**Kick-off: two-wheeled self-balancing robot kit for schools**

Teaching-supply dealers want a kit for control lessons: pupils build a robot that balances on two wheels, program it and tune it. We expect to sell 1,000 a year. It is a cheap product, bought by the class set.

- **Size and mass:** at most 260 mm wide over the wheels, 75 mm deep and 190 mm high, to suit classroom shelves. At most 600 g with cells.
- **Driving:** at least 0.35 m/s on hard indoor floors, with 20 mm clear underneath for cables and mat edges. It must recover from a 10 degree lean while carrying 100 g of sensors that pupils add.
- **Power:** ordinary household cells, changed without tools. One set lasts a 90-minute lesson. Nothing above 12 V.
- **Building:** two double lessons, with a cross-head screwdriver and one small spanner. Pupils do no soldering.
- **Teaching:** every working part stays visible. Schools program it over USB in the Arduino environment that they already use. Pupils must be able to adjust the balance control by hand while it runs.
- **Safety and abuse:** one button cuts both motors. It will topple onto hard floors many times each lesson and must survive that.

We are a small kit maker. Our own workshop does sheet work, printing, routing, machining and painting. Moulders, foundries, board houses and catalogue dealers are within reach, as for any firm in this trade.

## Design

## What a falling pendulum asks of two wheels

I budget 510 g for the robot, leads and a small margin included. The parts that lean with the body make up 446 g of it. I estimate its mass centre at 84 mm above the axle.

- **Holding a 10 degree lean:** 0.446 kg × 9.81 × 0.084 m × sin 10° = 0.064 N m. Sensors low on the body add about 0.007 N m, so the two motors need 0.071 N m.
- **Catching it:** the wheels must outrun the fall, at about sin 10° × √(9.81 × 0.084) = 0.16 m/s.
- **Toppling:** 0.446 × 9.81 × 0.084 = 0.37 J at each fall.
- **Each wheel:** with sensors, 0.61 × 9.81 / 2 = 3.0 N.

## Where the motors, cells and boards go

| Choice | Taken | Alternative | Why the alternative loses |
|---|---|---|---|
| Body | three open decks on standoffs | moulded shell | hides the parts, and 1,000 a year must pay for the mould |
| Drive | brushed 1:48 gearmotors | 42 mm steppers | about 200 g each: 510 − 60 + 400 = 850 g |
| Motor position | upright, beyond the deck's ends | lying flat | 53 mm from axle to solder tags, plus 32.5 mm of wheel, makes 85.5 mm of depth |
| Cells | on top | on the lowest deck | the mass centre drops about 30 mm, so the robot falls faster |

The last choice is a trade. Low cells would need less torque, but the rate of fall goes with √(g/l): 13.5 per second at 54 mm against 10.8 at 84 mm. The slower fall suits a simple control loop. Cells on top also lift straight out.

The decks are 65 mm deep, the same as the wheel diameter, and centred on the axle. A toppled robot therefore lands along three deck edges and its tyres, not on one corner.

## Wheels and gearmotors

The gearbox reaches 10 mm below its shaft. For 20 mm of floor clearance the wheel must be at least 60 mm across; the stock 65 mm wheel leaves 22.5 mm. At 120 rpm it runs at π × 0.065 × 2 = 0.41 m/s.

Each motor gives 0.08 N m at stall and 0.03 N m running. Together that is 0.16 N m against the 0.071 N m needed, which exceeds the 0.06 N m running figure only while the robot catches itself. The tyres then push with 0.071 / 0.0325 = 2.2 N. Under 6 N of weight, that needs a friction coefficient of 0.37.

The output shaft runs in the gearbox's plastic shells, and the wheel presses onto its flats. Both are stock items made for each other.

## Holding a motor whose screw holes run sideways

The gearbox's two mounting holes run parallel to the axle, so it cannot screw straight to a flat deck. A 1.5 mm steel angle joins them. The wheel load acts 37.6 mm from the middle of its leg: 3.0 × 37.6 = 113 N mm. Across the two screw holes 18.2 mm of width remains, which gives 113 / (18.2 × 1.5² / 6) = 17 MPa. S355 yields at 355 MPa, about 21 times that, or 63 N at the wheel. Whether knocks stay below it, the toppling test must show.

Three screws hold the foot. The third sits 8 mm further inboard and resists the tilting. The M3 × 25 motor screws pass 18.8 mm of gearbox, 1.5 mm of bracket and a 4 mm lock nut, with 0.7 mm to spare.

## Decks and the 40 mm tiers

The middle deck sets the length. The control board with its overhanging inertial module reaches 50 mm from the centre. Beyond that come a lead slot and the standoffs at 60 mm, so each deck is 130 mm long. The robot is then 232 mm wide over the tyres.

Above the middle deck, the controller's programming pins reach 32.8 mm and the bent motor leads 36.7 mm. A 30 mm standoff is too short; 40 mm works. The same length serves below.

The decks are 3 mm thick. An M3 × 6 screw then reaches 3 mm into the brass. They are polycarbonate, because acrylic may crack at the holes if pupils overtighten screws. Corners are rounded to 5 mm and screws are still only nipped up, about 0.1 N m past seating. A locking patch keeps the short and medium screws from working loose.

## Six AA cells and the board

Four cells give 6 V new, with nothing left for sag. Eight fresh ones can pass 12 V. Six give 9 V. Balancing takes about 0.5 A, or 0.75 Ah a lesson, which is too much for AAA cells.

The board steps 9 V down to 6.2 V for the motors, and keeps the controller's input at 8.4 V or more as the cells fade. A plug-in Arduino Nano has its USB socket at the rear. Three trimmers with 12 mm thumbwheels set the loop gains. Plain trimmers would sit 7.5 mm behind the top deck's edge and 23.6 mm below it, so a screwdriver would have to lean at least 18 degrees. The wheels stand upright, 10 mm apart, and a finger rolls them from the front: their rims reach 1.5 mm past the board and stay 1.5 mm inside the deck edges. One push switch works transistors in the battery line, because its own contacts carry only 0.1 A.

## Materials and how each piece is made

| Piece | Material | Process | What it asks of the shape |
|---|---|---|---|
| Three decks | polycarbonate | routed | flat; one outline, only the openings differ; all of them pass a 3 mm cutter |
| Two motor brackets | S355 steel, 1.5 mm | laser cut, one bend, drilled, powder coated | the two holes beside the bend are drilled |
| Control board | FR4, 1.6 mm | two-layer circuit board | parts soldered before packing |
| Standoffs and posts | brass | bought | M3 throughout |
| Gearmotors, wheels, cell holder, modules | various | bought | decks and brackets follow their holes |

None of the pieces we make needs a mould.

## Leads

No wire crosses a turning joint. Motor leads are soldered on before packing. They rise through slots at the ends of the middle deck, and their plugs fit through the 4 mm width. Keyed headers refuse a reversed plug. The right plug is wired the other way round, so exchanged plugs still drive both wheels the right way. Battery leads drop through matching slots in the top deck to a screw terminal. At the front they stay at least 0.6 mm inside the deck edges; bowed 1 mm past them, they could be nipped in a forward fall.

## Building and repairing it

1. Screw brackets, gearmotors and lower standoffs to the motor deck.
2. Fit the finished board on its posts to the middle deck.
3. Clamp that deck between lower and upper standoffs, then plug in the motors.
4. Screw the cell holder to the top deck. Connect its leads with the deck held 20 mm back, then screw the deck down.
5. Press on the wheels, with a thumb behind each shaft, and insert the cells.

There are 28 M3 screws in three lengths. The terminal's two screws are cross-head too, as slotted ones would need a second screwdriver. The box holds one double-ended spanner: 5 mm for the standoffs, 5.5 mm for the nuts. Four screws release the top deck for access to the board; to take it right off, undo the two battery leads as well.

## Check against the brief

The button's move and the stall cut-off asked for below are not in the model yet. Both hold up its release.

| Target | Verdict |
|---|---|
| 260 × 75 × 190 mm | met: 232 × 65 × 167 mm, leads included |
| 600 g | met by the estimate: 510 g |
| 20 mm floor clearance | met: 22.5 mm upright, 21.0 mm at a 10 degree lean |
| 0.35 m/s | met at rated speed: 0.41 m/s |
| 10 degree recovery with 100 g | torque and speed suffice; to be tested |
| Household cells, changed without tools | met |
| 90 minutes on one set | to be tested |
| Below 12 V | met: 9 V nominal, 6 × 1.65 = 9.9 V with fresh alkaline cells |
| Two double lessons to build | to be tested |
| Cross-head screwdriver and one small spanner | met: every screw is cross-head, and one double-ended 5 × 5.5 mm spanner fits both standoffs and nuts |
| No soldering by pupils | met |
| Every working part visible | missed for the gears and the insides of the motors, which have closed cases. Does the buyer accept that, or want one opened gearmotor per class set? |
| Arduino over USB | met |
| Adjustment while running | to be tested: the thumbwheels need no tool, but a finger on them also pushes the balancing robot |
| One button cuts both motors | missed in use: the circuit cuts both, but the button is too tight to reach quickly under the top deck; to be tested once moved |
| Repeated toppling | to be tested with the cells in, as only their springs hold them; if one jumps out, the holder needs a strap |
| Cheap at 1,000 a year | not costed: bought parts and workshop time must be priced before release |

The weak spots, of which I accept only the drift:

- **Button under the top deck:** the raised button has 14.6 mm above it, which is tight for a finger. It must move to the open end of the top deck, at the cost of one more plug-in lead. Still to be worked out: a switch that mounts in the deck, a plug that cannot change places with a motor's, and a header that pupils can reach before the deck is screwed down.
- **Position:** there are no wheel encoders and the gears have play, so the robot will rock and drift.
- **Held wheel:** a stalled motor draws 1.2 A, between its fuse's 0.75 A hold and 1.5 A trip. The fuse may not open, so this needs a trial. The board must cut off a stalled motor by itself, whatever the pupils program, after a delay that still lets the robot catch a lean. The circuit, its current threshold and that delay have still to be worked out.

design.py (build123d, millimetres) builds the pieces and their assembly, and ends with product, the parts list, where each made piece names the folder of its shop programs. Its other words: bodies: what moves as one, the first standing still; joins: how the copies of a body hold; joints: a tree, each at 0 in the pose drawn; flexible: thin and springy; couples: gears, screws, belts and cables; rolls: how it runs on the floor; cables: drawn only; order: each copy with the way it comes from, and how far; show: about six seconds of the product at work; along: threaded on before the wire is fixed; carries: the load of its use; yearly: how many are made in a year; spec: the ratings, loads, sizes and flows of such a product; drives: what moves each axis; balances: it walks, flies, swims or balances. Part 1 of 2:

FILE: design.py
"""Two-wheeled self-kit: three polycarbonate decks on brass standoffs, two 1:48 gearmotors, six AA cells."""

from math import acos, cos, degrees, hypot, pi, radians, sin, sqrt, tan

from build123d import *


UP = (Align.CENTER, Align.CENTER, Align.MIN)
DOWN = (Align.CENTER, Align.CENTER, Align.MAX)
SIDES = (-1, 1)

# Fasteners: ISO 7045, ISO 4032 and ISO 10511, M3; clearance holes to ISO 273, fine and medium
M3, M3_PITCH, M3_CORE, M3_CLEAR, M3_FREE = 3, 0.5, 2.5, 3.2, 3.4
HEAD_D, HEAD_H, NUT_AF, NUT_H = 5.6, 2.4, 5.5, 2.4
LOCK_NUT_H, LOCK_COLLAR_D = 4, 5.2
SHORT_SCREW, MEDIUM_SCREW, MOTOR_SCREW = 6, 8, 25

# Brass standoffs M3, catalogue sizes
HEX_AF, HEX_CHAMFER, MOUTH_D = 5, 0.4, 3.4
TIER, POST_H = 40, 10
STUD_L, STUD_CHAMFER, RELIEF_D, RELIEF_W = 6, 0.4, 2.3, 1.3
TAP_DEPTH, DRILL_DEPTH, DRILL_ANGLE = 7, 10, 118

DECK_L, DECK_W, DECK_T, DECK_R, DECK_HOLE = 130, 65, 3, 5, M3_CLEAR
CORNER_X, CORNER_Y = DECK_L / 2 - DECK_R, DECK_W / 2 - DECK_R
SLOT_L, SLOT_W, SLOT_X, SLOT_Y = 20, 4, 56.5, 26.5
BRACKET_HOLE_X, BRACKET_HOLE_Y, BRACKET_INNER_X = 59, 8, 51
MOTOR_DECK_Z = 62
MIDDLE_DECK_Z = MOTOR_DECK_Z + DECK_T + TIER
TOP_DECK_Z = MIDDLE_DECK_Z + DECK_T + TIER

# Stock TT wheel, 65 x 26: tyre
TYRE_D, TYRE_W, TREAD_H = 65, 26, 1
CROWN_FLAT, CROWN_R, SHOULDER_R, SIDEWALL_STEP, SIDEWALL_R = 4, 16, 2.6, 0.5, 27
TYRE_WALL, BEAD_GRIP = 1.8, 1  # the beads are moulded 2% under their seat
TREAD_COUNT, BLOCK_L, CHEVRON_ANGLE = 22, 6, 35
CHEVRON_IN, CHEVRON_OUT, SHOULDER_IN, GROOVE_LEAN = 0.8, 6.2, 7.2, 20
AXLE_Z = TYRE_D / 2

# Its hub
RIM_W, FLANGE_D, FLANGE_T, RIM_BORE = 25, 51.4, 1.3, 45.6
SEAT_D, DRAFT, BLEND = 48.8, 1, 0.6
SPOKES, SPOKE_Z, SPOKE_T, SPOKE_ROOT, SPOKE_TIP, SPOKE_FILLET = 5, 21, 2, 16, 6.5, 2.5
DISH_D, DISH_FLOOR_D, DISH_DEPTH, DISH_WALL, BUTTON_D, BUTTON_H = 17, 14, 4.5, 1.8, 8, 3
BOSS_D, BOSS_OUT, LEAD_IN, CORE_D = 8.4, 4, 0.5, 3.4
CRUSH_GRIP, CRUSH_L, CRUSH_R, CRUSH_Y, CRUSH_RAMP = 0.1, 3.3, 0.2, 1.2, 1
DIMPLE_D, DIMPLE_DEPTH, DIMPLE_R = 1.6, 0.4, 11.5
RIB_T, RIB_LOW, RIB_HIGH = 1.1, 13, 19
RIM_X = 90.5

# TT gearmotor, about its output axis: x to the wheel, z to the motor
BOX_T, BOX_W, BOX_LOW, BOX_HIGH, BOX_R = 18.8, 22.4, -10, 26, 1
BOX_WALL = 1.2
COLLAR_D, COLLAR_T, COLLAR_TOP, COLLAR_BLEND, MOTOR_OFFSET = 22.2, 17, 37, 2.5, 0.7
MOUNT_Y, MOUNT_Z = 8.75, 20
PEG_D, PEG_H, PEG_Z = 4, 1.8, MOUNT_Z - 9.5
CASE_SCREW_D, CASE_SCREW_L, CASE_SCREW_X, CASE_SCREW_Y, CASE_SCREW_Z = 2.2, 9.5, 5, 7.6, -6.4
LUG_W, LUG_H, LUG_OUT, LUG_Z = 5, 3, 1.7, 31.5
SHAFT_D, SHAFT_FLATS, SHAFT_L, FLAT_L = 5.4, 3.7, 37, 8  # double-ended on both sides
GEARBOX_FACE_X = 66.2
GEARBOX_X = GEARBOX_FACE_X + BOX_T / 2

# Gear train: 20/8 x 20/10 x 20/10 x 20/10 x 24/10 = 48
MODULE, PRESSURE_ANGLE, THINNING, END_PLAY = 0.5, 20, 0.06, 0.1
MOTOR_TEETH, CROWN_TEETH, PINION_TEETH, WHEEL_TEETH, OUTPUT_TEETH = 8, 20, 10, 20, 24
PIN_D, PIN_L, PIN_BOSS_D, FAST_FACE, SLOW_FACE = 1.5, 17.8, 3.2, 1.6, 2
LOWER_PIN_Z = MODULE * (PINION_TEETH + OUTPUT_TEETH) / 2
UPPER_PIN_Z = LOWER_PIN_Z + MODULE * (PINION_TEETH + WHEEL_TEETH) / 2
CROWN_X, SECOND_X, THIRD_X, FOURTH_X, OUTPUT_X = 4.4, 2, -2, -3.9, -6.1  # outer faces of the gears
MOTOR_PINION_Z, MOTOR_PINION_FACE = 19.3, 3.3

# Size 130 motor, from the face of its can
CAN_D, CAN_FLATS, CAN_L, CAP_H, CAP_R, CAP_BOSS_D, CAP_BOSS_FLATS, CAP_BOSS_H = 20, 15, 20, 4.5, 1.5, 10, 7.4, 2
CAN_WALL, NOSE_D, NOSE_H, BUSH_D, BUSH_H = 0.5, 6, 1.6, 4.6, 1.5
SPINDLE_D, SPINDLE_TOP, TAG_X, TAG_H = 2, 27.5, 4.6, 2.5
MAGNET_BORE, MAGNET_Z, MAGNET_L = 13.4, 2.5, 13
ROTOR_D, ROTOR_Z, ROTOR_L, POLES, POLE_W = 12.6, 4.5, 9, 3, 1.8
COMMUTATOR_D, COMMUTATOR_Z, COMMUTATOR_L = 4, 17.5, 5.5

# Clear strap: a domed hood over the end cap, on two legs. Its rows are height over the cap, width across the flats, diameter and corner radius.
HOOD_ROWS = [(-26, 19.2, 25, 3), (-22, 19.2, 25, 3), (-18, 19.2, 25, 3), (-14, 19.2, 24.6, 3), (-10, 19.6, 23.6, 3.5), (-6, 20.5, 22.8, 4), (-3, 21, 22.4, 4.5),
             (-1, 20.5, 21.8, 4.5), (0.8, 19, 20, 4.5), (2.2, 16.6, 16.8, 4.2), (3, 14.2, 14.4, 4)]
STRAP_T, STRAP_LOW, STRAP_TIP_W, STRAP_TIP_R, STRAP_ROOT_W, STRAP_ROOT_R = 1, 29, 11, 3, 14, 4.5
HOOD_SKIRT, EYE_L, EYE_W = 3, 12.6, 10.4

# Motor bracket
BRACKET_T, BRACKET_W, BRACKET_LEG, BRACKET_R = 1.5, 25, 22, 3
BRACKET_FOOT, BEND_R = 20, 2.3
NOTCH_W, NOTCH_Z, NOTCH_LEAD_IN = 5, PEG_Z + 1.5, 1  # open below: it clears the peg of every make of TT case, 7.5 or more from the screws

# Holder for six cells, IEC LR6
CELLS, CELL_D, CELL_L, PIP_D, PIP_H, CELL_PITCH, CELL_Z = 6, 14.3, 50.3, 5.1, 1.2, 14.7, 8.8
HOLDER_L, HOLDER_W, HOLDER_H, HOLDER_R, HOLDER_SIDE_H = 92, 57, 16.3, 4.5, 14.5
HOLDER_WALL, HOLDER_FLOOR, HOLDER_SEAT, CRADLE_Y = 1.7, 1.2, 0.8, 15
HOLDER_HOLE_X = 2 * CELL_PITCH
EYELET_D, EYELET_BORE, EYELET_RIM, EYELET_RECESS = 2.8, 2, 3.9, 0.3
CONTACT_D, CONTACT_T, CONTACT_LIP, TAG_T, TAG_W = 6, 0.5, 0.3, 0.3, 4
SPRING_WIRE, SPRING_BASE_D, SPRING_TIP_D, SPRING_TURNS, SPRING_FREE, SPRING_PRESS = 0.6, 7.4, 3.4, 3.5, 8, 0.2
LINK_L, LINK_ANGLE, WINDOW_W, WINDOW_H = 11.6, 20, 4.6, 4
LEAD_D, LEAD_HOLE, LEAD_DROP, LEAD_BEND = 1.2, 2.4, 5.1, 2.8  # the bend keeps the leads inside the deck edges
HOLDER_Z = TOP_DECK_Z + DECK_T
HOLDER_IN = HOLDER_W / 2 - HOLDER_WALL
SPRING_FITTED = 2 * HOLDER_IN - CELL_L - CONTACT_T
CELL_X = [(k - (CELLS - 1) / 2) * CELL_PITCH for k in range(CELLS)]

# Control board and the places of its parts
BOARD_L, BOARD_W, BOARD_T, BOARD_R, BOARD_HOLE_X, BOARD_HOLE_Y = 76, 59, 1.6, 2, 35, 26.5
BOARD_Z = MIDDLE_DECK_Z + DECK_T + POST_H
BOARD_TOP = BOARD_Z + BOARD_T
GRID, LEG_D, LEG_L, LEG_HOLE, TERMINAL_HOLE, CONTACT_GRIP = 2.54, 0.64, 3, 1, 1.3, 0.04
NANO_AT, NANO_L, NANO_W, NANO_PINS, NANO_ROW, SOCKET_H = (-12, 5.6), 43.2, 17.8, 15, 3 * GRID, 8.5
IMU_AT, IMU_L, IMU_W, IMU_PINS = (-35.3, 12.8), 20.5, 16, 8
TRIMMER_X, TRIMMER_Y, TRIMMER_PITCH, TRIMMER_T, TRIMMER_W, TRIMMER_H, KNOB_D, KNOB_Z = -12.5, -25, 10, 4.8, 7, 10, 3.2, 6.5
THUMB_D, THUMB_T, THUMB_GAP = 12, 2.5, 0.2
TRIMMER_SWING = 270  # from stop to stop
CAPACITOR_AT, CAPACITOR_D, CAPACITOR_H = (9, -21), 10, 12.5
TERMINAL_AT, TERMINAL_PITCH, TERMINAL_W, TERMINAL_H, ENTRY_Z = (20.8, -19.3), 5, 7.6, 10.5, 4
CAGE_W, CAGE_L, CAGE_H, CAGE_SCREW_D, CAGE_SCREW_PITCH, CAGE_SCREW_L = 3.8, 4.4, 7, 2.5, 0.45, 3.5
SWITCH_AT, SWITCH_W, SWITCH_BASE_H, SWITCH_H, PLUNGER_H, PLUNGER_TRAVEL = (32.2, -17.4), 8.5, 4.3, 8.8, 5, 2
RECEIVER_AT, RECEIVER_L, RECEIVER_W, RECEIVER_H = (-31.8, -18), 10.5, 8.5, 4.6
HEADER_AT, PLUG_H = [(7.6, 1), (31.6, 5.3)], 14
HEADER_PIN_H, SHROUD_H, SHROUD_WALL, SHROUD_PLAY, SHROUD_LEAD_IN, KEY_W, KEY_OUT = 6, 7, 0.7, 0.1, 0.3, 1.6, 0.8
SHROUD_L, SHROUD_W = 2 * (GRID + SHROUD_PLAY + SHROUD_WALL), GRID + 2 * (SHROUD_PLAY + SHROUD_WALL)
TRIMMER_AT = [(TRIMMER_X + k * TRIMMER_PITCH, TRIMMER_Y) for k in (-1, 0, 1)]
KNOB_AT = Pos(TRIMMER_T / 2, 0, KNOB_Z) * Rot(0, 90, 0)  # on the trimmer's right side, with z to the right
SOCKET_AT = [(NANO_AT[0] + s * NANO_ROW, NANO_AT[1]) for s in SIDES]
NANO_Z = BOARD_TOP + SOCKET_H + GRID
PLUG_Z = BOARD_TOP + GRID

# Legs of the soldered parts
SOCKET_LEGS = [(0, (k - (NANO_PINS - 1) / 2) * GRID) for k in range(NANO_PINS)]
IMU_LEGS = [(0, (k - (IMU_PINS - 1) / 2) * GRID) for k in range(IMU_PINS)]
TRIMMER_LEGS = [(-GRID / 2, -GRID), (GRID / 2, 0), (-GRID / 2, GRID)]
CAPACITOR_LEGS = [(0, 2.5), (0, -2.5)]
TERMINAL_LEGS = [(TERMINAL_PITCH / 2, 0), (-TERMINAL_PITCH / 2, 0)]
SWITCH_LEGS = [(x, y) for x in (-2.7, 2.7) for y in (-2.5, 0, 2.5)]
RECEIVER_LEGS = [(k * GRID, GRID) for k in (-1, 0, 1)]
HEADER_LEGS = [(GRID / 2, 0), (-GRID / 2, 0)]
ISP_PINS = [(i * GRID, -NANO_L / 2 + 1.6 + j * GRID) for j in (0, 1) for i in (-1, 0, 1)]

CORNERS = [(i * CORNER_X, j * CORNER_Y) for i in SIDES for j in SIDES]
BOARD_HOLES = [(i * BOARD_HOLE_X, j * BOARD_HOLE_Y) for i in SIDES for j in SIDES]
HOLDER_HOLES = [(s * HOLDER_HOLE_X, 0) for s in SIDES]
FOOT_HOLES = [(BRACKET_HOLE_X, -BRACKET_HOLE_Y), (BRACKET_HOLE_X, BRACKET_HOLE_Y), (BRACKET_INNER_X, 0)]
BRACKET_HOLES = [(s * x, y) for s in SIDES for x, y in FOOT_HOLES]
END_SLOTS = [(s * SLOT_X, 0, 90) for s in SIDES]
EDGE_SLOTS = [(0, s * SLOT_Y, 0) for s in SIDES]
MOTOR_DECK = (CORNERS + BRACKET_HOLES + HOLDER_HOLES, [])
MIDDLE_DECK = (CORNERS + BOARD_HOLES, END_SLOTS + EDGE_SLOTS)
TOP_DECK = (CORNERS + HOLDER_HOLES, END_SLOTS)


def spread(places, legs):
    return [(x + u, y + v) for x, y in places for u, v in legs]


def polar(r, angle):
    return (r * cos(angle), r * sin(angle))


def slope(angle):
    return tan(radians(angle))


def across(x, turn=0):
    """A plane square to x, with y and z as its own axes; turn swings it about z."""
    return Plane.YZ.rotated((0, 0, turn)).offset(x)


def flatted(d, flats):
    """A circle with two flats, which face along x."""
    with BuildSketch() as outline:
        Circle(d / 2)
        Rectangle(flats, d + 1, mode=Mode.INTERSECT)
    return outline.sketch


def turned(*points):
    """A half section through (radius, z), to be revolved about z; a third number rounds that corner."""
    with BuildSketch(Plane.XZ) as section:
        with BuildLine():
            Polyline(*[corner[:2] for corner in points], close=True)
        make_face()
        for r, z, radius in (corner for corner in points if len(corner) == 3):
            fillet(section.vertices().sort_by_distance((r, z, 0))[0], radius)
    return section.sketch


# ---------------------------------------------------------------- frame


def deck(holes, slots):
    with BuildPart() as plate:
        with BuildSketch():
            RectangleRounded(DECK_L, DECK_W, DECK_R)
            with Locations(*holes):
                Circle(DECK_HOLE / 2, mode=Mode.SUBTRACT)
            for x, y, angle in slots:
                with Locations((x, y)):
                    SlotOverall(SLOT_L, SLOT_W, rotation=angle, mode=Mode.SUBTRACT)
        extrude(amount=DECK_T)
    return plate.part


def make_motor_deck():
    return deck(*MOTOR_DECK)


def make_middle_deck():
    return deck(*MIDDLE_DECK)


def make_top_deck():
    return deck(*TOP_DECK)


def make_motor_bracket():
    """The origin is the outer corner: the foot lies under the deck, the leg against the gearbox."""
    with BuildPart() as bracket:
        with BuildSketch(Plane.XZ) as section:
            with BuildLine():
                Polyline((0, 0), (-BRACKET_FOOT, 0), (-BRACKET_FOOT, -BRACKET_T), (-BRACKET_T, -BRACKET_T), (-BRACKET_T, -BRACKET_LEG), (0, -BRACKET_LEG), close=True)
            make_face()
            fillet(section.vertices().sort_by_distance((-BRACKET_T, -BRACKET_T, 0))[0], BEND_R)
            fillet(section.vertices().sort_by_distance((0, 0, 0))[0], BEND_R + BRACKET_T)
        extrude(amount=BRACKET_W / 2, both=True)
        fillet(bracket.edges().filter_by(Axis.Z).group_by(Axis.X)[0] + bracket.edges().filter_by(Axis.X).group_by(Axis.Z)[0], BRACKET_R)
        with BuildSketch():
            with Locations(*[(x - GEARBOX_FACE_X, y) for x, y in FOOT_HOLES]):
                Circle(M3_FREE / 2)
        extrude(amount=-BRACKET_T, mode=Mode.SUBTRACT)
        with BuildSketch(across(0)):
            with Locations(*[(s * MOUNT_Y, AXLE_Z + MOUNT_Z - MOTOR_DECK_Z) for s in SIDES]):
                Circle(M3_FREE / 2)
            SlotCenterPoint((0, -BRACKET_LEG), (0, AXLE_Z + NOTCH_Z - MOTOR_DECK_Z), NOTCH_W)
        extrude(amount=-BRACKET_T, mode=Mode.SUBTRACT)
        fillet(bracket.edges().filter_by(Axis.X).group_by(Axis.Z)[0].sort_by_distance((0, 0, 0))[:2], NOTCH_LEAD_IN)
    return bracket.part


def hexagon(flats, length, edge):
    """Hexagon bar with its corners turned off at both ends."""
    corner = flats / 2 / cos(pi / 6)
    with BuildPart() as bar:
        with BuildSketch():
            RegularPolygon(corner, 6)
        extrude(amount=length)
        start, over = corner - edge, edge + 0.2
        revolve(turned((0, 0), (start, 0), (start + over, over), (start + over, length - over), (start, length), (0, length)), Axis.Z, mode=Mode.INTERSECT)
    return bar.part


def blind_thread(z, way):
    """The half section of an M3 hole that opens at z and runs that way."""
    point = M3_CORE / 2 / slope(DRILL_ANGLE / 2)
    steps = [(0, 0), (MOUTH_D / 2, 0), (M3 / 2, (MOUTH_D - M3) / 2), (M3 / 2, TAP_DEPTH), (M3_CORE / 2, TAP_DEPTH), (M3_CORE / 2, DRILL_DEPTH - point), (0, DRILL_DEPTH)]
    return turned(*[(r, z + way * depth) for r, depth in steps])


def make_female_standoff():
    with BuildPart() as standoff:
        add(hexagon(HEX_AF, TIER, HEX_CHAMFER))
        revolve(blind_thread(0, 1), Axis.Z, mode=Mode.SUBTRACT)
        revolve(blind_thread(TIER, -1), Axis.Z, mode=Mode.SUBTRACT)
    return standoff.part


def make_male_standoff():
    with BuildPart() as standoff:
        add(hexagon(HEX_AF, TIER, HEX_CHAMFER))
        revolve(turned((0, 0), (RELIEF_D / 2, 0), (RELIEF_D / 2, -RELIEF_W), (M3 / 2, -RELIEF_W), (M3 / 2, STUD_CHAMFER - STUD_L), (M3 / 2 - STUD_CHAMFER, -STUD_L), (0, -STUD_L)), Axis.Z)
        revolve(blind_thread(TIER, -1), Axis.Z, mode=Mode.SUBTRACT)
    return standoff.part


def make_board_post():
    sink = (MOUTH_D - M3) / 2
    with BuildPart() as post:
        add(hexagon(HEX_AF, POST_H, HEX_CHAMFER))
        revolve(turned((0, 0), (MOUTH_D / 2, 0), (M3 / 2, sink), (M3 / 2, POST_H - sink), (MOUTH_D / 2, POST_H), (0, POST_H)), Axis.Z, mode=Mode.SUBTRACT)
    return post.part


def pan_screw(d, length, head_d, head_h, tip):
    with BuildPart() as screw:
        with BuildSketch(Plane.XZ):
            with BuildLine():
                Polyline((0.28 * head_d, head_h), (0, head_h), (0, -length), (d / 2 - tip, -length), (d / 2, tip - length), (d / 2, 0), (head_d / 2, 0), (head_d / 2, 0.45 * head_h))
                RadiusArc((head_d / 2, 0.45 * head_h), (0.28 * head_d, head_h), -0.3 * head_d)
            make_face()
        revolve(axis=Axis.Z)
        for angle in (0, 90):
            with BuildSketch(Plane.XZ.rotated((0, 0, angle))):
                Polygon((-0.26 * head_d, head_h), (-0.08 * head_d, 0.3 * head_h), (0.08 * head_d, 0.3 * head_h), (0.26 * head_d, head_h), align=None)
            extrude(amount=0.06 * head_d, both=True, mode=Mode.SUBTRACT)
    return screw.part


def make_short_screw():
    return pan_screw(M3, SHORT_SCREW, HEAD_D, HEAD_H, 0.35)


def make_medium_screw():
    return pan_screw(M3, MEDIUM_SCREW, HEAD_D, HEAD_H, 0.35)


def make_motor_screw():
    return pan_screw(M3, MOTOR_SCREW, HEAD_D, HEAD_H, 0.35)


def make_nut():
    with BuildPart() as nut:
        add(hexagon(NUT_AF, NUT_H, 0.35))
        Cylinder(M3 / 2, NUT_H, align=UP, mode=Mode.SUBTRACT)
    return nut.part


def make_lock_nut():
    with BuildPart() as nut:
        add(hexagon(NUT_AF, NUT_H, 0.35))
        Cylinder(LOCK_COLLAR_D / 2, LOCK_NUT_H, align=UP)
        fillet(nut.edges().group_by(Axis.Z)[-1], 0.5)
        Cylinder(M3 / 2, LOCK_NUT_H, align=UP, mode=Mode.SUBTRACT)
    return nut.part


# ---------------------------------------------------------------- wheel

SOCKET_FLOOR = GEARBOX_X + SHAFT_L / 2 - RIM_X
DISH_FLOOR_Z = SPOKE_Z + SPOKE_T - DISH_DEPTH
DISH_UNDER_Z = DISH_FLOOR_Z - DISH_WALL


def hub_rib():
    inner, outer = BOSS_D / 2 - 0.5, RIM_BORE / 2 + 0.6
    thin = RIB_T / 2 - (SPOKE_Z - RIB_LOW) * slope(DRAFT / 2)
    with BuildPart() as rib:
        with BuildSketch(across(inner)):
            Polygon((-thin, RIB_LOW), (thin, RIB_LOW), (RIB_T / 2, SPOKE_Z), (-RIB_T / 2, SPOKE_Z), align=None)
        extrude(amount=outer - inner)
        with BuildSketch(Plane.XZ):
            Polygon((inner, RIB_LOW), (outer, RIB_HIGH), (outer, SPOKE_Z), (inner, SPOKE_Z), align=None)
        extrude(amount=RIB_T, both=True, mode=Mode.INTERSECT)
    return rib.part


def crush_rib():
    """A thin rib in the deep half of the socket, which tapers toward the mouth."""
    start = SOCKET_FLOOR - CRUSH_L
    with BuildPart() as rib:
        revolve(turned((0, start), (CRUSH_R / 2, start), (CRUSH_R, start + CRUSH_RAMP), (CRUSH_R, SOCKET_FLOOR), (0, SOCKET_FLOOR)), Axis.Z)
    return rib.part


def make_wheel_hub():
    """z runs from the inner flange outward."""
    bore, seat, flange, top = RIM_BORE / 2, SEAT_D / 2, FLANGE_D / 2, SPOKE_Z + SPOKE_T
    lean, button = slope(DRAFT), DISH_FLOOR_Z + BUTTON_H
    with BuildPart() as hub:
        # Rim: a barrel between two flanges, whose inner faces open outward
        revolve(turned((bore, SPOKE_Z), (bore + (SPOKE_Z - LEAD_IN) * lean, LEAD_IN), (bore + SPOKE_Z * lean + LEAD_IN, 0), (flange - 0.3, 0), (flange, 0.4), (flange, FLANGE_T),
                       (seat, FLANGE_T + 0.1, BLEND / 2), (seat, RIM_W - FLANGE_T - 0.1, BLEND / 2), (flange, RIM_W - FLANGE_T), (flange, RIM_W - 0.4), (flange - 0.3, RIM_W),
                       (bore + 2 * LEAD_IN, RIM_W), (bore + SPOKE_T * lean, top + LEAD_IN)), Axis.Z)
        # Five-pointed spider
        with BuildSketch(Plane.XY.offset(SPOKE_Z)) as star:
            with PolarLocations(0, SPOKES):
                Polygon((0, -SPOKE_ROOT / 2), (bore + 0.5, -SPOKE_TIP / 2), (bore + 0.5, SPOKE_TIP / 2), (0, SPOKE_ROOT / 2), align=None)
            fillet(star.vertices().filter_by(lambda v: hypot(v.X, v.Y) < bore), SPOKE_FILLET)
        extrude(amount=SPOKE_T)
        with BuildSketch(Plane.XY.offset(top)):
            with PolarLocations(DIMPLE_R, SPOKES):
                Circle(DIMPLE_D / 2)
        extrude(amount=-DIMPLE_DEPTH, mode=Mode.SUBTRACT)
        with PolarLocations(0, SPOKES):
            add(hub_rib())
        # Boss, and the dish with its button
        revolve(turned((0, -BOSS_OUT), (BOSS_D / 2, -BOSS_OUT), (BOSS_D / 2 + (DISH_UNDER_Z + BOSS_OUT) * lean / 2, DISH_UNDER_Z, BLEND), (DISH_FLOOR_D / 2 + 1.3, DISH_UNDER_Z, 2 * BLEND),
                       (DISH_D / 2 + 1.2, SPOKE_Z), (0, SPOKE_Z)), Axis.Z)
        revolve(turned((DISH_D / 2, top), (DISH_FLOOR_D / 2, DISH_FLOOR_Z, BLEND), (BUTTON_D / 2 + 0.2, DISH_FLOOR_Z, BLEND), (BUTTON_D / 2, button, BLEND), (0, button), (0, top)),
                Axis.Z, mode=Mode.SUBTRACT)
        # Socket for the TT shaft, 5.4 x 3.7: the flats drive, six crush ribs grip, and the shaft bottoms on a shoulder
        with BuildSketch(Plane.XY.offset(SOCKET_FLOOR)):
            add(flatted(SHAFT_D, SHAFT_FLATS))
        extrude(amount=-BOSS_OUT - SOCKET_FLOOR, taper=-DRAFT / 2, mode=Mode.SUBTRACT)
        chamfer(hub.faces().sort_by(Axis.Z)[0].inner_wires()[0].edges(), LEAD_IN)
        sunk = CRUSH_R - CRUSH_GRIP / 2
        with GridLocations(SHAFT_FLATS + 2 * sunk, 2 * CRUSH_Y, 2, 2):
            add(crush_rib())
        with GridLocations(0, SHAFT_D + 2 * sunk, 1, 2):
            add(crush_rib())
        core_top = button - DISH_WALL
        revolve(turned((0, SOCKET_FLOOR), (CORE_D / 2, SOCKET_FLOOR), (CORE_D / 2 - (core_top - SOCKET_FLOOR) * lean / 2, core_top, BLEND), (0, core_top)), Axis.Z, mode=Mode.SUBTRACT)
    return hub.part


BEAD_R, BEAD_Z = (SEAT_D - BEAD_GRIP) / 2, RIM_W / 2 - FLANGE_T - 0.05
CARCASS_R = TYRE_D / 2 - TREAD_H


def casing(r, side, shoulder, *flank):
    """A half section with a crown of radius r and rounded shoulders, side wide each way; flank leads on from the sidewall, inward."""
    centre = TYRE_D / 2 - CROWN_R
    edge = centre + sqrt((r - centre) ** 2 - (side - CROWN_FLAT) ** 2)
    with BuildSketch(Plane.XZ) as section:
        with BuildLine():
            Line((r, -CROWN_FLAT), (r, CROWN_FLAT))
            for s in SIDES:
                TangentArc((r, s * CROWN_FLAT), (edge, s * side), tangent=(0, s))
            Polyline((edge, side), *flank, *[(x, -z) for x, z in reversed(flank)], (edge, -side))
        make_face()
        fillet(section.vertices().filter_by(lambda v: abs(v.X - edge) < 0.01), shoulder)
    return section.sketch


def tyre_room():
    """The half section of the air in the tyre, from the beads outward."""
    side = TYRE_W / 2 - SIDEWALL_STEP - TYRE_WALL
    return casing(CARCASS_R - TYRE_WALL, side, SHOULDER_R - TYRE_WALL, (SIDEWALL_R, side), (FLANGE_D / 2, BEAD_Z - TYRE_WALL), (BEAD_R, BEAD_Z - TYRE_WALL))


def tread_blocks():
    """One pitch of the tread: two chevron blocks, staggered by half a pitch, and a shoulder block beside each."""
    rise = (CHEVRON_OUT - CHEVRON_IN) * slope(CHEVRON_ANGLE) / 2
    half = BLOCK_L / 2
    with BuildPart() as blocks:
        for side in SIDES:
            stagger = side * 90 / TREAD_COUNT
            with BuildSketch(across(SIDEWALL_R - 3, stagger)):
                with BuildLine():
                    Polyline((rise - half, side * CHEVRON_IN), (rise + half, side * CHEVRON_IN), (half - rise, side * CHEVRON_OUT), (-half - rise, side * CHEVRON_OUT), close=True)
                make_face()
            extrude(amount=10)
            stagger -= degrees(rise / CARCASS_R) * 1.5
            with BuildSketch(across(SIDEWALL_R - 3, stagger)):
                with Locations((0, side * (SHOULDER_IN + 4))):
                    Rectangle(BLOCK_L, 8)
            extrude(amount=10)
            foot, top = CARCASS_R - TYRE_WALL, TYRE_D / 2
            revolve(turned((foot, side * SHOULDER_IN), (top, side * (SHOULDER_IN + (top - foot) * slope(GROOVE_LEAN))), (top, side * SHOULDER_IN)), Axis.Z, mode=Mode.SUBTRACT)
        revolve(casing(TYRE_D / 2, TYRE_W / 2, SHOULDER_R, (SIDEWALL_R + 0.3, TYRE_W / 2), (SIDEWALL_R + 0.3, TYRE_W / 2 - 1)), Axis.Z, mode=Mode.INTERSECT)
    return blocks.part


def make_tyre():
    side, lip = TYRE_W / 2 - SIDEWALL_STEP, FLANGE_D / 2 + 0.1
    with BuildPart() as tyre:
        revolve(casing(CARCASS_R, side, SHOULDER_R, (SIDEWALL_R - 0.4, side), (lip, side - 0.4), (lip, BEAD_Z), (BEAD_R, BEAD_Z)), Axis.Z)
        blocks = tread_blocks()
        with PolarLocations(0, TREAD_COUNT):
            add(blocks)
        revolve(tyre_room(), Axis.Z, mode=Mode.SUBTRACT)
    return tyre.part


# ---------------------------------------------------------------- gearmotor


def teeth(count, gap_first=False):
    """The outline of an involute gear, with a tooth or a gap on +x."""
    pitch = MODULE * count / 2
    base, tip, root = pitch * cos(radians(PRESSURE_ANGLE)), pitch + 0.9 * MODULE, pitch - 1.2 * MODULE

    def half_tooth(r):
        roll = acos(min(base / r, 1))
        return (pi * MODULE / 2 - THINNING) / (2 * pitch) + slope(PRESSURE_ANGLE) - radians(PRESSURE_ANGLE) - tan(roll) + roll

    start = max(base, root)
    flank = [start, (start + tip) / 2, tip]
    with BuildSketch() as outline:
        with BuildLine():
            for k in range(count):
                a = 2 * pi * (k + gap_first / 2) / count
                for s in SIDES:
                    ThreePointArc(*[polar(r, a + s * half_tooth(r)) for r in flank])
                    Line(polar(root, a + s * half_tooth(start)), polar(start, a + s * half_tooth(start)))
                Line(polar(tip, a - half_tooth(tip)), polar(tip, a + half_tooth(tip)))
                Line(polar(root, a + half_tooth(start)), polar(root, a + 2 * pi / count - half_tooth(start)))
        make_face()
    return outline.sketch


def compound_gear(face, length):
    with BuildPart() as gear:
        extrude(teeth(WHEEL_TEETH, gap_first=True), amount=face, dir=(0, 0, 1))
        extrude(teeth(PINION_TEETH), amount=length, dir=(0, 0, 1))
        Cylinder(PIN_D / 2 + 0.03, length, align=UP, mode=Mode.SUBTRACT)
    return gear.part


def make_second_gear():
    return compound_gear(FAST_FACE, SECOND_X - FOURTH_X - END_PLAY)


def make_third_gear():
    return compound_gear(FAST_FACE, THIRD_X - OUTPUT_X - END_PLAY)


def make_fourth_gear():
    """Its wheel is wider, for twice the torque."""
    return compound_gear(SLOW_FACE, FOURTH_X - OUTPUT_X + SLOW_FACE)


def make_crown_gear():
    pitch = MODULE * CROWN_TEETH / 2
    pitch_z = CROWN_X - MOTOR_OFFSET - MODULE * MOTOR_TEETH / 2
    root, tip, length = pitch_z - 1.2 * MODULE, pitch_z + 0.8 * MODULE, CROWN_X - THIRD_X - END_PLAY
    with BuildPart() as gear:
        Cylinder(pitch + 0.7, root, align=UP)
        for k in range(CROWN_TEETH):
            with BuildSketch(across(pitch - 0.3, 360 * (k + 0.5) / CROWN_TEETH)):
                Polygon((-0.42, root), (0.42, root), (0.14, tip), (-0.14, tip), align=None)
        extrude(amount=0.95)
        extrude(teeth(PINION_TEETH), amount=CROWN_X - SECOND_X + FAST_FACE + END_PLAY, dir=(0, 0, 1))
        Cylinder(PIN_BOSS_D / 2, length, align=UP)
        Cylinder(PIN_D / 2 + 0.03, length, align=UP, mode=Mode.SUBTRACT)
    return gear.part


def make_output_shaft():
    """z runs from the middle of the gearbox inward."""
    inside = BOX_T / 2 - BOX_WALL - END_PLAY
    with BuildPart() as shaft:
        Cylinder(SHAFT_D / 2, SHAFT_L - 2 * FLAT_L)
        extrude(flatted(SHAFT_D, SHAFT_FLATS), amount=SHAFT_L / 2, both=True)
        chamfer(shaft.edges().group_by(Axis.Z)[0] + shaft.edges().group_by(Axis.Z)[-1], 0.3)
        with BuildSketch(Plane.XY.offset(-OUTPUT_X)):
            add(teeth(OUTPUT_TEETH, gap_first=True))
        extrude(amount=SLOW_FACE)
        with Locations((0, 0, -inside)):
            Cylinder(SHAFT_D / 2 + 0.8, 1, align=UP)
    return shaft.part


def make_gear_pin():
    with BuildPart() as pin:
        Cylinder(PIN_D / 2, PIN_L)
        chamfer(pin.edges().filter_by(GeomType.CIRCLE), 0.15)
    return pin.part


def make_motor_pinion():
    with BuildPart() as pinion:
        extrude(teeth(MOTOR_TEETH), amount=MOTOR_PINION_FACE, dir=(0, 0, 1))
        Cylinder(SPINDLE_D / 2, MOTOR_PINION_FACE, align=UP, mode=Mode.SUBTRACT)
    return pinion.part


def motor_collar():
    """A sleeve with two flats round the motor can; its round sides blend into the shoulders of the case."""
    r, height = COLLAR_D / 2, COLLAR_TOP - BOX_HIGH
    with BuildPart() as collar:
        with BuildSketch(Plane.XZ):
            with BuildLine():
                Polyline((r + COLLAR_BLEND, 0), (0, 0), (0, height), (r, height), (r, COLLAR_BLEND))
                TangentArc((r, COLLAR_BLEND), (r + COLLAR_BLEND, 0), tangent=(0, -1))
            make_face()
        revolve(axis=Axis.Z)
        Box(COLLAR_T, BOX_W, height, align=UP, mode=Mode.INTERSECT)
        extrude(flatted(CAN_D + 0.04, CAN_FLATS + 0.04), amount=height, mode=Mode.SUBTRACT)
    return collar.part


def gearbox_shell(side):
    """The half of the gearbox on that side of the seam, which runs through the motor's axis."""
    inside, middle, height = BOX_T / 2 - BOX_WALL, (BOX_LOW + BOX_HIGH) / 2, BOX_HIGH - BOX_LOW
    mounts = [(s * MOUNT_Y, MOUNT_Z) for s in SIDES]
    screws = [(s * CASE_SCREW_Y, CASE_SCREW_Z) for s in SIDES]
    with BuildPart() as shell:
        with Locations((0, 0, middle)):
            Box(BOX_T, BOX_W, height)
        fillet(shell.edges().filter_by(Axis.X).group_by(Axis.Z)[0], 2 * BOX_R)
        fillet(shell.faces().filter_by(Axis.X).edges().filter_by(lambda e: e.center().Z < BOX_HIGH - 1), BOX_R / 2)
        with BuildSketch(across(-inside)):
            with Locations((0, middle)):
                RectangleRounded(BOX_W - 2 * BOX_WALL, height - 2 * BOX_WALL, BOX_R)
            with Locations(*mounts):
                Circle(2.4, mode=Mode.SUBTRACT)
            with Locations(*screws):
                Circle(3, mode=Mode.SUBTRACT)
        extrude(amount=2 * inside, mode=Mode.SUBTRACT)
        # Collar that holds the motor, with a lug for the strap on each flat
        with Locations((MOTOR_OFFSET, 0, BOX_HIGH)):
            add(motor_collar())
            Cylinder(NOSE_D / 2 + 0.02, BOX_WALL, align=DOWN, mode=Mode.SUBTRACT)
        flat = MOTOR_OFFSET + side * COLLAR_T / 2
        with BuildSketch(Plane.XZ):
            with BuildLine():
                Polyline((flat, LUG_Z), (flat + side * LUG_OUT, LUG_Z), (flat + side * LUG_OUT, LUG_Z + 1), (flat, LUG_Z + LUG_H), close=True)
            make_face()
        extrude(amount=LUG_W / 2, both=True)
        # Bosses that carry the gear pins and take the gears' end thrust
        ends = (CROWN_X + END_PLAY, SECOND_X + END_PLAY) if side > 0 else (OUTPUT_X, -inside)
        for z, x in zip((UPPER_PIN_Z, LOWER_PIN_Z), ends):
            if abs(x) < inside:
                with BuildSketch(across(x)):
                    with Locations((0, z)):
                        Circle(PIN_BOSS_D / 2)
                extrude(amount=side * inside - x)
        with BuildSketch(across(0)):
            with Locations((0, UPPER_PIN_Z), (0, LOWER_PIN_Z)):
                Circle(PIN_D / 2)
        extrude(amount=PIN_L / 2, both=True, mode=Mode.SUBTRACT)
        # Output bearing and mounting holes
        with BuildSketch(across(0)):
            Circle(SHAFT_D / 2 + 0.04)
            with Locations(*mounts):
                Circle(M3_CLEAR / 2)
        extrude(amount=BOX_T, both=True, mode=Mode.SUBTRACT)
        with BuildSketch(across(CASE_SCREW_X)):
            with Locations(*screws):
                Circle(CASE_SCREW_D / 2 + 0.1 * (side > 0))
        extrude(amount=-CASE_SCREW_L - 1, mode=Mode.SUBTRACT)
        with BuildSketch(across(CASE_SCREW_X)):
            with Locations(*screws):
                Circle(CASE_SCREW_D + 0.1)
        extrude(amount=BOX_T, mode=Mode.SUBTRACT)
        with BuildSketch(across(-BOX_T / 2)):
            with Locations((0, PEG_Z)):
                Circle(PEG_D / 2)
        extrude(amount=-PEG_H)
        chamfer(shell.faces().sort_by(Axis.X)[0].edges(), 0.3)
        split(bisect_by=across(MOTOR_OFFSET), keep=Keep.TOP if side > 0 else Keep.BOTTOM)
    return shell.part


def make_outer_shell():
    return gearbox_shell(1)


def make_inner_shell():
    return gearbox_shell(-1)


def make_case_screw():
    return pan_screw(CASE_SCREW_D, CASE_SCREW_L, 4.2, 1.8, 0.9)


def make_motor_can():
    with BuildPart() as can:
        extrude(flatted(CAN_D, CAN_FLATS), amount=CAN_L)
        Cylinder(NOSE_D / 2, NOSE_H, align=DOWN)
        with BuildSketch(Plane.XY.offset(CAN_WALL)):
            add(flatted(CAN_D - 2 * CAN_WALL, CAN_FLATS - 2 * CAN_WALL))
        extrude(amount=CAN_L, mode=Mode.SUBTRACT)
        with Locations((0, 0, CAN_WALL)):
            Cylinder(BUSH_D / 2, BUSH_H, align=DOWN, mode=Mode.SUBTRACT)
        Cylinder(SPINDLE_D / 2 + 0.4, NOSE_H, align=DOWN, mode=Mode.SUBTRACT)
        # Slits that free the two tabs on the end cap
        with Locations(*[(s * 1.6, 0, CAN_L) for s in SIDES]):
            Box(0.9, CAN_D + 1, 2.5, align=DOWN, mode=Mode.SUBTRACT)
    return can.part


def cap_blank():
    with BuildPart() as blank:
        extrude(flatted(CAN_D, CAN_FLATS), amount=CAP_H)
        fillet(blank.edges().group_by(Axis.Z)[-1], CAP_R)
    return blank.part


def make_end_cap():
    """The origin lies on the rim of the can."""
    with BuildPart() as cap:
        add(cap_blank())
        extrude(flatted(CAN_D - 2 * CAN_WALL, CAN_FLATS - 2 * CAN_WALL), amount=-2.5)
        extrude(flatted(CAP_BOSS_D, CAP_BOSS_FLATS), amount=CAP_H + CAP_BOSS_H)
        with BuildSketch(Plane.XY.offset(CAP_H - 1.2)):
            add(flatted(CAN_D - 4, CAN_FLATS - 3))
        extrude(amount=-CAP_H - 2, mode=Mode.SUBTRACT)
        with Locations((0, 0, CAP_H - 1.2)):
            Cylinder(BUSH_D / 2, BUSH_H, align=UP, mode=Mode.SUBTRACT)
        Cylinder(SPINDLE_D / 2 + 0.2, CAP_H + CAP_BOSS_H, align=UP, mode=Mode.SUBTRACT)
        with Locations(*[(0, s * CAN_D / 2, 0) for s in SIDES]):
            Box(4.1, 1.8, CAP_H, align=UP, mode=Mode.SUBTRACT)
        with Locations(*[(s * TAG_X, 0, 0) for s in SIDES]):
            Box(0.3, 2, CAP_H, align=UP, mode=Mode.SUBTRACT)
    return cap.part


def make_brush():
    """A solder tag through the end cap, with a leaf that lies on the commutator."""
    with BuildPart() as brush:
        with Locations((TAG_X, 0, 0)):
            Box(0.3, 2, CAP_H + TAG_H, align=UP)
        with BuildSketch():
            r = COMMUTATOR_D / 2
            Polygon((TAG_X - 0.15, 1), (TAG_X + 0.15, 1), (TAG_X + 0.15, r + 0.15), (-1, r + 0.15), (-1, r), (TAG_X - 0.15, r), align=None)
        extrude(amount=1.6)
    return brush.part


def make_bush():
    with BuildPart() as bush:
        Cylinder(BUSH_D / 2, BUSH_H, align=UP)
        Cylinder(SPINDLE_D / 2 + 0.02, BUSH_H, align=UP, mode=Mode.SUBTRACT)
    return bush.part


def make_magnet():
    with BuildPart() as magnet:
        with BuildSketch():
            Circle(CAN_D / 2 - CAN_WALL)
            Circle(MAGNET_BORE / 2, mode=Mode.SUBTRACT)
            Rectangle(CAN_FLATS - 3, CAN_D, align=(Align.CENTER, Align.MIN), mode=Mode.INTERSECT)
        extrude(amount=MAGNET_L)
    return magnet.part


def make_rotor():
    """Spindle and three-pole lamination stack, with a thrust collar on the front bush."""
    with BuildPart() as rotor:
        with BuildSketch(Plane.XY.offset(ROTOR_Z)):
            Circle(ROTOR_D / 2)
            Circle(ROTOR_D / 2 - 0.9, mode=Mode.SUBTRACT)
            with PolarLocations(ROTOR_D / 2, POLES, start_angle=60):
                Rectangle(3, 1.8, mode=Mode.SUBTRACT)
            with PolarLocations(ROTOR_D / 4 - 0.2, POLES):
                Rectangle(ROTOR_D / 2 - 0.4, POLE_W)
            Circle(1.8)
        extrude(amount=ROTOR_L)
        with Locations((0, 0, SPINDLE_TOP)):
            Cylinder(SPINDLE_D / 2, SPINDLE_TOP + BOX_HIGH - MOTOR_PINION_Z, align=DOWN)
        with Locations((0, 0, CAN_WALL + END_PLAY)):
            Cylinder(1.7, ROTOR_Z - CAN_WALL, align=UP)
    return rotor.part


def make_winding():
    with BuildPart() as coil:
        with BuildSketch(across(2)):
            RectangleRounded(POLE_W + 3.6, ROTOR_L + 3.6, 2)
            Rectangle(POLE_W, ROTOR_L, mode=Mode.SUBTRACT)
        extrude(amount=2.6)
    return coil.part


def make_commutator():
    with BuildPart() as commutator:
        Cylinder(COMMUTATOR_D / 2, COMMUTATOR_L, align=UP)
        with PolarLocations(COMMUTATOR_D / 2, POLES):
            Box(0.6, 0.3, COMMUTATOR_L, align=UP, mode=Mode.SUBTRACT)
        Cylinder(3.2, 0.8, align=UP)
        Cylinder(SPINDLE_D / 2, COMMUTATOR_L, align=UP, mode=Mode.SUBTRACT)
    return commutator.part


def hood(inset):
    """The strap's skin, lofted through its rows; with an inset, the room under it."""
    with BuildPart() as skin:
        for z, flats, d, corner in HOOD_ROWS:
            with BuildSketch(Plane.XY.offset(z - inset * max(z, 0) / 4)) as row:
                add(flatted(d - 2 * inset, flats - 2 * inset))
                fillet(row.vertices(), corner - inset)
        loft()
    return skin.part


def make_motor_strap():
    """The origin lies on the top of the end cap."""
    top = BOX_HIGH + CAN_L + CAP_H
    low, over = STRAP_LOW - top, HOOD_ROWS[-1][0] + 1
    with BuildPart() as strap:
        add(hood(0))
        add(hood(STRAP_T), mode=Mode.SUBTRACT)
        # The skirt sweeps down into two legs, which taper to round tips and hook over the lugs
        with BuildSketch(Plane.YZ) as legs:
            with BuildLine():
                half = [(STRAP_TIP_W / 2, low), (STRAP_ROOT_W / 2, -HOOD_SKIRT), (CAN_D, -HOOD_SKIRT), (CAN_D, over)]
                Polyline(*half, *[(-y, z) for y, z in reversed(half)], close=True)
            make_face()
            fillet(legs.vertices().group_by(Axis.Y)[1].sort_by(Axis.X)[1:3], STRAP_ROOT_R)
            fillet(legs.vertices().group_by(Axis.Y)[0], STRAP_TIP_R)
            with Locations((0, LUG_Z - top)):
                Rectangle(LUG_W + 0.4, LUG_H + 1.5, align=(Align.CENTER, Align.MIN), mode=Mode.SUBTRACT)
        extrude(amount=CAN_D, both=True, mode=Mode.INTERSECT)
        # The eye round the boss and the tags, and the seat on the cap's rim
        with BuildSketch():
            Ellipse(EYE_L / 2, EYE_W / 2)
        extrude(amount=over, mode=Mode.SUBTRACT)
        with Locations((0, 0, -CAP_H)):
            add(cap_blank(), mode=Mode.SUBTRACT)
    return strap.part


# ---------------------------------------------------------------- cells and holder

# The cells lie in series: minus of the first at the front left, plus of the last at the front right.
PLUS_SIDE = [1 if k % 2 == 0 else -1 for k in range(CELLS)]
EYELETS = [*zip(CELL_X, PLUS_SIDE), (CELL_X[0], -1)]
LINKS = [(x + CELL_PITCH / 2, side) for x, side in zip(CELL_X[:-1], PLUS_SIDE)]
LEAD_X, LEAD_Z = CELL_X[-1] + LEAD_DROP, CELL_Z - LEAD_DROP


def on_wall(x, side, turn=0):
    """A place on the inner face of an end wall, at the cells' height, with z toward the cells."""
    return Location(Plane((x, side * HOLDER_IN, CELL_Z), x_dir=(1, 0, 0), z_dir=(0, -side, 0))) * Rot(0, 0, turn)


def tag_outline():
    with BuildSketch() as outline:
        SlotCenterPoint((hypot(LEAD_DROP, LEAD_DROP) / 2, 0), (0, 0), TAG_W)
    return outline.sketch


TAG_PLACES = [on_wall(CELL_X[0], -1, 135), on_wall(CELL_X[-1], -1, 45)]
LINK_PLACES = [on_wall(x, side, LINK_ANGLE) for x, side in LINKS]


def make_cell_holder():
    with BuildPart() as holder:
        with BuildSketch(Plane.XZ) as end:
            Rectangle(HOLDER_L, HOLDER_H, align=(Align.CENTER, Align.MIN))
            fillet(end.vertices().group_by(Axis.Y)[-1], HOLDER_R)
            fillet(end.vertices().group_by(Axis.Y)[0], 1)
        extrude(amount=HOLDER_W / 2, both=True)
        fillet(holder.faces().filter_by(Axis.Y).edges(), 0.5)
        with Locations((0, 0, HOLDER_FLOOR)):
            Box(CELLS * CELL_PITCH, 2 * HOLDER_IN, HOLDER_H, align=UP, mode=Mode.SUBTRACT)
        with Locations((0, 0, HOLDER_SIDE_H)):
            Box(HOLDER_L, 2 * HOLDER_IN, HOLDER_H, align=UP, mode=Mode.SUBTRACT)
        # Two rows of troughs
        for side in SIDES:
            with BuildSketch(Plane.XZ.offset(side * CRADLE_Y)):
                with Locations((0, HOLDER_FLOOR)):
                    Rectangle(CELLS * CELL_PITCH, 5.3, align=(Align.CENTER, Align.MIN))
                with Locations(*[(x, CELL_Z + 0.1) for x in CELL_X]):
                    Circle(CELL_D / 2 + 0.1, mode=Mode.SUBTRACT)
            extrude(amount=5, both=True)
        with Locations(*[(x, y, HOLDER_SEAT) for x, y in HOLDER_HOLES]):
            Cylinder(HEAD_D / 2 + 0.3, 1, align=UP, mode=Mode.SUBTRACT)
            Cylinder(M3_CLEAR / 2, HOLDER_SEAT, align=DOWN, mode=Mode.SUBTRACT)
        # End walls: eyelets, link wires with their windows, tags and lead holes
        with Locations(*[on_wall(x, side) for x, side in EYELETS]):
            Cylinder(EYELET_D / 2, HOLDER_WALL, align=DOWN, mode=Mode.SUBTRACT)
            with Locations((0, 0, EYELET_RECESS - HOLDER_WALL)):
                Cylinder(3, 1, align=DOWN, mode=Mode.SUBTRACT)
        with Locations(*[on_wall(x, side) for x, side in LINKS]):
            with Locations((0, 0, -SPRING_WIRE / 2)):
                Box(WINDOW_W, WINDOW_H, HOLDER_WALL, align=DOWN, mode=Mode.SUBTRACT)
        with Locations(*LINK_PLACES):
            Box(LINK_L, SPRING_WIRE, SPRING_WIRE, align=DOWN, mode=Mode.SUBTRACT)
        for place in TAG_PLACES:
            extrude(place * tag_outline(), amount=-TAG_T, mode=Mode.SUBTRACT)
        with BuildSketch(Plane.XZ.offset(HOLDER_IN)):
            with Locations(*[(s * LEAD_X, LEAD_Z) for s in SIDES]):
                Circle(LEAD_HOLE / 2)
        extrude(amount=HOLDER_WALL, mode=Mode.SUBTRACT)
    return holder.part


def make_eyelet():
    under = EYELET_RECESS - HOLDER_WALL
    with BuildPart() as eyelet:
        revolve(turned((EYELET_BORE / 2, CONTACT_T), (PIP_D / 2 + 0.05, CONTACT_T), (PIP_D / 2 + 0.2, CONTACT_T + CONTACT_LIP), (CONTACT_D / 2, CONTACT_T), (CONTACT_D / 2, 0),
                       (EYELET_D / 2, 0), (EYELET_D / 2, under), (EYELET_RIM / 2, under), (EYELET_RIM / 2, under - 0.5), (EYELET_BORE / 2, under - 0.5)), Axis.Z)
        fillet(eyelet.edges().group_by(Axis.Z)[0], 0.35)
    return eyelet.part


def make_contact_spring():
    """A conical spring, SPRING_FREE long when free, as the cell squeezes it."""
    rise = SPRING_FITTED + SPRING_PRESS - SPRING_WIRE
    with BuildPart() as spring:
        with BuildLine() as path:
            steps = round(12 * SPRING_TURNS)
            Spline(*[(*polar((SPRING_BASE_D + (SPRING_TIP_D - SPRING_BASE_D) * k / steps) / 2, 2 * pi * SPRING_TURNS * k / steps), SPRING_WIRE / 2 + rise * k / steps) for k in range(steps + 1)])
        with BuildSketch(Plane(path.line @ 0, z_dir=path.line % 0)):
            Circle(SPRING_WIRE / 2)
        sweep()
    return spring.part

def make_link_wire():
    with BuildPart() as link:
        with BuildSketch(across(0)):
            with Locations((0, -SPRING_WIRE / 2)):
                Circle(SPRING_WIRE / 2)
        extrude(amount=LINK_L / 2, both=True)
    return link.part


def make_lead_tag():
    with BuildPart() as tag:
        extrude(tag_outline(), amount=-TAG_T)
        Cylinder(EYELET_D / 2, TAG_T, align=DOWN, mode=Mode.SUBTRACT)
    return tag.part


def make_cell():
    with BuildPart() as cell:
        Cylinder(CELL_D / 2, CELL_L - PIP_H, align=UP)
        fillet(cell.edges().filter_by(GeomType.CIRCLE), 0.5)
        Cylinder(PIP_D / 2, CELL_L, align=UP)
    return cell.part


# ---------------------------------------------------------------- control board

LEG_HOLES = (spread(SOCKET_AT, SOCKET_LEGS) + spread([IMU_AT], IMU_LEGS) + spread(TRIMMER_AT, TRIMMER_LEGS) + spread([CAPACITOR_AT], CAPACITOR_LEGS)
             + spread([SWITCH_AT], SWITCH_LEGS) + spread([RECEIVER_AT], RECEIVER_LEGS) + spread(HEADER_AT, HEADER_LEGS))


def make_control_board():
    with BuildPart() as board:
        with BuildSketch():
            RectangleRounded(BOARD_L, BOARD_W, BOARD_R)
            for places, d in ((BOARD_HOLES, M3_CLEAR), (LEG_HOLES, LEG_HOLE), (spread([TERMINAL_AT], TERMINAL_LEGS), TERMINAL_HOLE)):
                with Locations(*places):
                    Circle(d / 2, mode=Mode.SUBTRACT)
        extrude(amount=BOARD_T)
    return board.part


def pins(places, low=-LEG_L, high=0, size=LEG_D):
    with BuildPart() as row:
        with Locations(*[(x, y, low) for x, y in places]):
            Box(size, size, high - low, align=UP)
    return row.part


def make_socket_strip():
    with BuildPart() as strip:
        Box(GRID, NANO_PINS * GRID + 0.4, SOCKET_H, align=UP)
        add(pins(SOCKET_LEGS))
        add(pins(SOCKET_LEGS, SOCKET_H - 6.3, SOCKET_H, LEG_D - CONTACT_GRIP), mode=Mode.SUBTRACT)
    return strip.part


def make_nano_module():
    """Arduino Nano, 2 x 15 pins on the 2.54 grid. The origin is under the middle of its board."""
    rows = [(s * NANO_ROW, 0) for s in SIDES]
    with BuildPart() as nano:
        with BuildSketch():
            Rectangle(NANO_W, NANO_L)
            with GridLocations(2 * NANO_ROW, NANO_L - GRID, 2, 2):
                Circle(0.8, mode=Mode.SUBTRACT)
        extrude(amount=BOARD_T)
        with Locations(*rows):
            Box(GRID - 0.1, NANO_PINS * GRID, GRID, align=DOWN)
        add(pins(spread(rows, SOCKET_LEGS), -GRID - 6, BOARD_T + 1))
        with Locations((0, -NANO_L / 2 + 1.6 + GRID / 2, BOARD_T)):
            Box(3 * GRID, 2 * GRID, GRID, align=UP)
        add(pins(ISP_PINS, BOARD_T, BOARD_T + GRID), mode=Mode.SUBTRACT)
        with Locations((0, 4, BOARD_T)):
            Box(7, 7, 1.1, rotation=(0, 0, 45), align=UP)  # ATmega328P
        with Locations((0, -5.5, BOARD_T)):
            Box(6, 3.5, 1.6, align=UP)  # reset button
            Box(2.6, 1.4, 2.3, align=UP)
        with Locations((0, -10, 0)):
            Box(6.5, 3.5, 1.6, align=DOWN)  # 5 V regulator
    return nano.part


def make_programming_pin():
    return pins([(0, 0)], 0, GRID + 6)


def make_usb_socket():
    """USB Mini-B, open toward +y."""
    with BuildPart() as socket:
        Box(7.7, 9.2, 3.9, align=UP)
        with BuildSketch(Plane.XZ.offset(-4.6)):
            Polygon((-2.9, 0.4), (2.9, 0.4), (3.45, 2), (3.45, 3.5), (-3.45, 3.5), (-3.45, 2), align=None)
            with Locations((0, 2.4)):
                Rectangle(5, 1, mode=Mode.SUBTRACT)
        extrude(amount=6, mode=Mode.SUBTRACT)
    return socket.part


def make_inertial_module():
    """GY-521 on its soldered header. The origin is under the middle of the header."""
    middle, top = GRID / 2 - IMU_W / 2, GRID + BOARD_T
    with BuildPart() as module:
        with BuildSketch(Plane.XY.offset(GRID)):
            with Locations((middle, 0)):
                RectangleRounded(IMU_W, IMU_L, 1)
            with Locations(*[(GRID / 2 - IMU_W + 2.6, s * (IMU_L / 2 - 2.6)) for s in SIDES]):
                Circle(1.5, mode=Mode.SUBTRACT)
        extrude(amount=BOARD_T)
        Box(GRID - 0.1, IMU_PINS * GRID - 0.4, GRID, align=UP)
        add(pins(IMU_LEGS, high=top + 1))
        with Locations((middle, 0, top)):
            Box(4, 4, 0.9, align=UP)  # MPU-6050
            with Locations(*[(x, s * 6.5) for x in (-1.5, 1, 3.5) for s in SIDES]):
                Box(1.2, 2, 0.8, align=UP)
            with Locations((-5, 0)):
                Box(1.6, 2.9, 1.1, align=UP)
    return module.part


def make_trimmer():
    """It stands upright, with its thumbwheel on the right side."""
    with BuildPart() as trimmer:
        Box(TRIMMER_T, TRIMMER_W, TRIMMER_H, align=UP)
        fillet(trimmer.edges().filter_by(Axis.Z), 0.3)
        with Locations(KNOB_AT):
            Cylinder(KNOB_D / 2 + 0.03, 2, align=DOWN, mode=Mode.SUBTRACT)
            with Locations((0, 0, -1)):
                Cylinder(KNOB_D / 2 + 0.83, 1, align=DOWN, mode=Mode.SUBTRACT)
        add(pins(TRIMMER_LEGS))
    return trimmer.part


def make_trimmer_knob():
    """A notched thumbwheel; the collar on its stub keeps it in the trimmer."""
    with BuildPart() as knob:
        with Locations((0, 0, -2)):
            Cylinder(KNOB_D / 2, 2 + THUMB_GAP, align=UP)
            Cylinder(KNOB_D / 2 + 0.8, 1, align=UP)
        with Locations((0, 0, THUMB_GAP)):
            Cylinder(THUMB_D / 2, THUMB_T, align=UP)
            with PolarLocations(THUMB_D / 2, 24):
                Cylinder(0.4, THUMB_T, align=UP, mode=Mode.SUBTRACT)
    return knob.part


def make_capacitor():
    with BuildPart() as capacitor:
        Cylinder(CAPACITOR_D / 2, CAPACITOR_H, align=UP)
        fillet(capacitor.edges().filter_by(GeomType.CIRCLE), 0.7)
        with Locations((0, 0, 2.2)):
            Torus(CAPACITOR_D / 2 + 0.4, 0.8, mode=Mode.SUBTRACT)
        with Locations((0, 0, CAPACITOR_H)):
            Cylinder(3.3, 0.15, align=DOWN, mode=Mode.SUBTRACT)
            with PolarLocations(1.5, 3):
                Box(3, 0.3, 0.35, align=DOWN, mode=Mode.SUBTRACT)
        add(pins(CAPACITOR_LEGS))
    return capacitor.part


def make_terminal_block():
    half = TERMINAL_W / 2
    with BuildPart() as block:
        with BuildSketch(across(0)):
            Polygon((-half, 0), (half, 0), (half, 7), (half - 1.2, TERMINAL_H), (1.2 - half, TERMINAL_H), (-half, 7), align=None)
        extrude(amount=TERMINAL_PITCH + 0.2, both=True)
        with Locations(*TERMINAL_LEGS):
            Box(CAGE_W - CONTACT_GRIP, CAGE_L - CONTACT_GRIP, CAGE_H, align=UP, mode=Mode.SUBTRACT)
            Cylinder(1.9, TERMINAL_H, align=UP, mode=Mode.SUBTRACT)
            with Locations((0, -half, ENTRY_Z)):
                Box(3.4, 4, 4.2, mode=Mode.SUBTRACT)
    return block.part


def make_terminal_clamp():
    with BuildPart() as clamp:
        Box(CAGE_W, CAGE_L, CAGE_H, align=UP)
        with Locations((0, -0.5, ENTRY_Z - LEAD_D / 2)):
            Box(2.8, CAGE_L, LEAD_D + 0.4, align=UP, mode=Mode.SUBTRACT)
        with Locations((0, 0, ENTRY_Z)):
            Cylinder(CAGE_SCREW_D / 2, CAGE_H, align=UP, mode=Mode.SUBTRACT)
        Cylinder(0.5, LEG_L + 0.5, align=DOWN)
    return clamp.part


def make_terminal_screw():
    """Its tip, at the origin, bears on the wire."""
    with BuildPart() as screw:
        Cylinder(CAGE_SCREW_D / 2, CAGE_SCREW_L, align=UP)
        with Locations((0, 0, CAGE_SCREW_L)):
            Cylinder(1.8, 1.8, align=UP)
        with Locations((0, 0, CAGE_SCREW_L + 1)):
            for angle in (0, 90):
                Box(2.6, 0.6, 1, rotation=(0, 0, angle), align=UP, mode=Mode.SUBTRACT)
    return screw.part


def make_switch_base():
    with BuildPart() as base:
        Box(SWITCH_W, SWITCH_W, SWITCH_BASE_H, align=UP)
        with Locations((0, 0, SWITCH_BASE_H)):
            Box(5.1, 5.1, 1, align=DOWN, mode=Mode.SUBTRACT)
        add(pins(SWITCH_LEGS))
    return base.part


def make_switch_cover():
    height = SWITCH_H - SWITCH_BASE_H
    with BuildPart() as cover:
        Box(SWITCH_W, SWITCH_W, height, align=UP)
        chamfer(cover.edges().group_by(Axis.Z)[-1], 0.3)
        Box(5.1, 5.1, height - 1, align=UP, mode=Mode.SUBTRACT)
        Box(3.9, 3.9, height, align=UP, mode=Mode.SUBTRACT)
    return cover.part
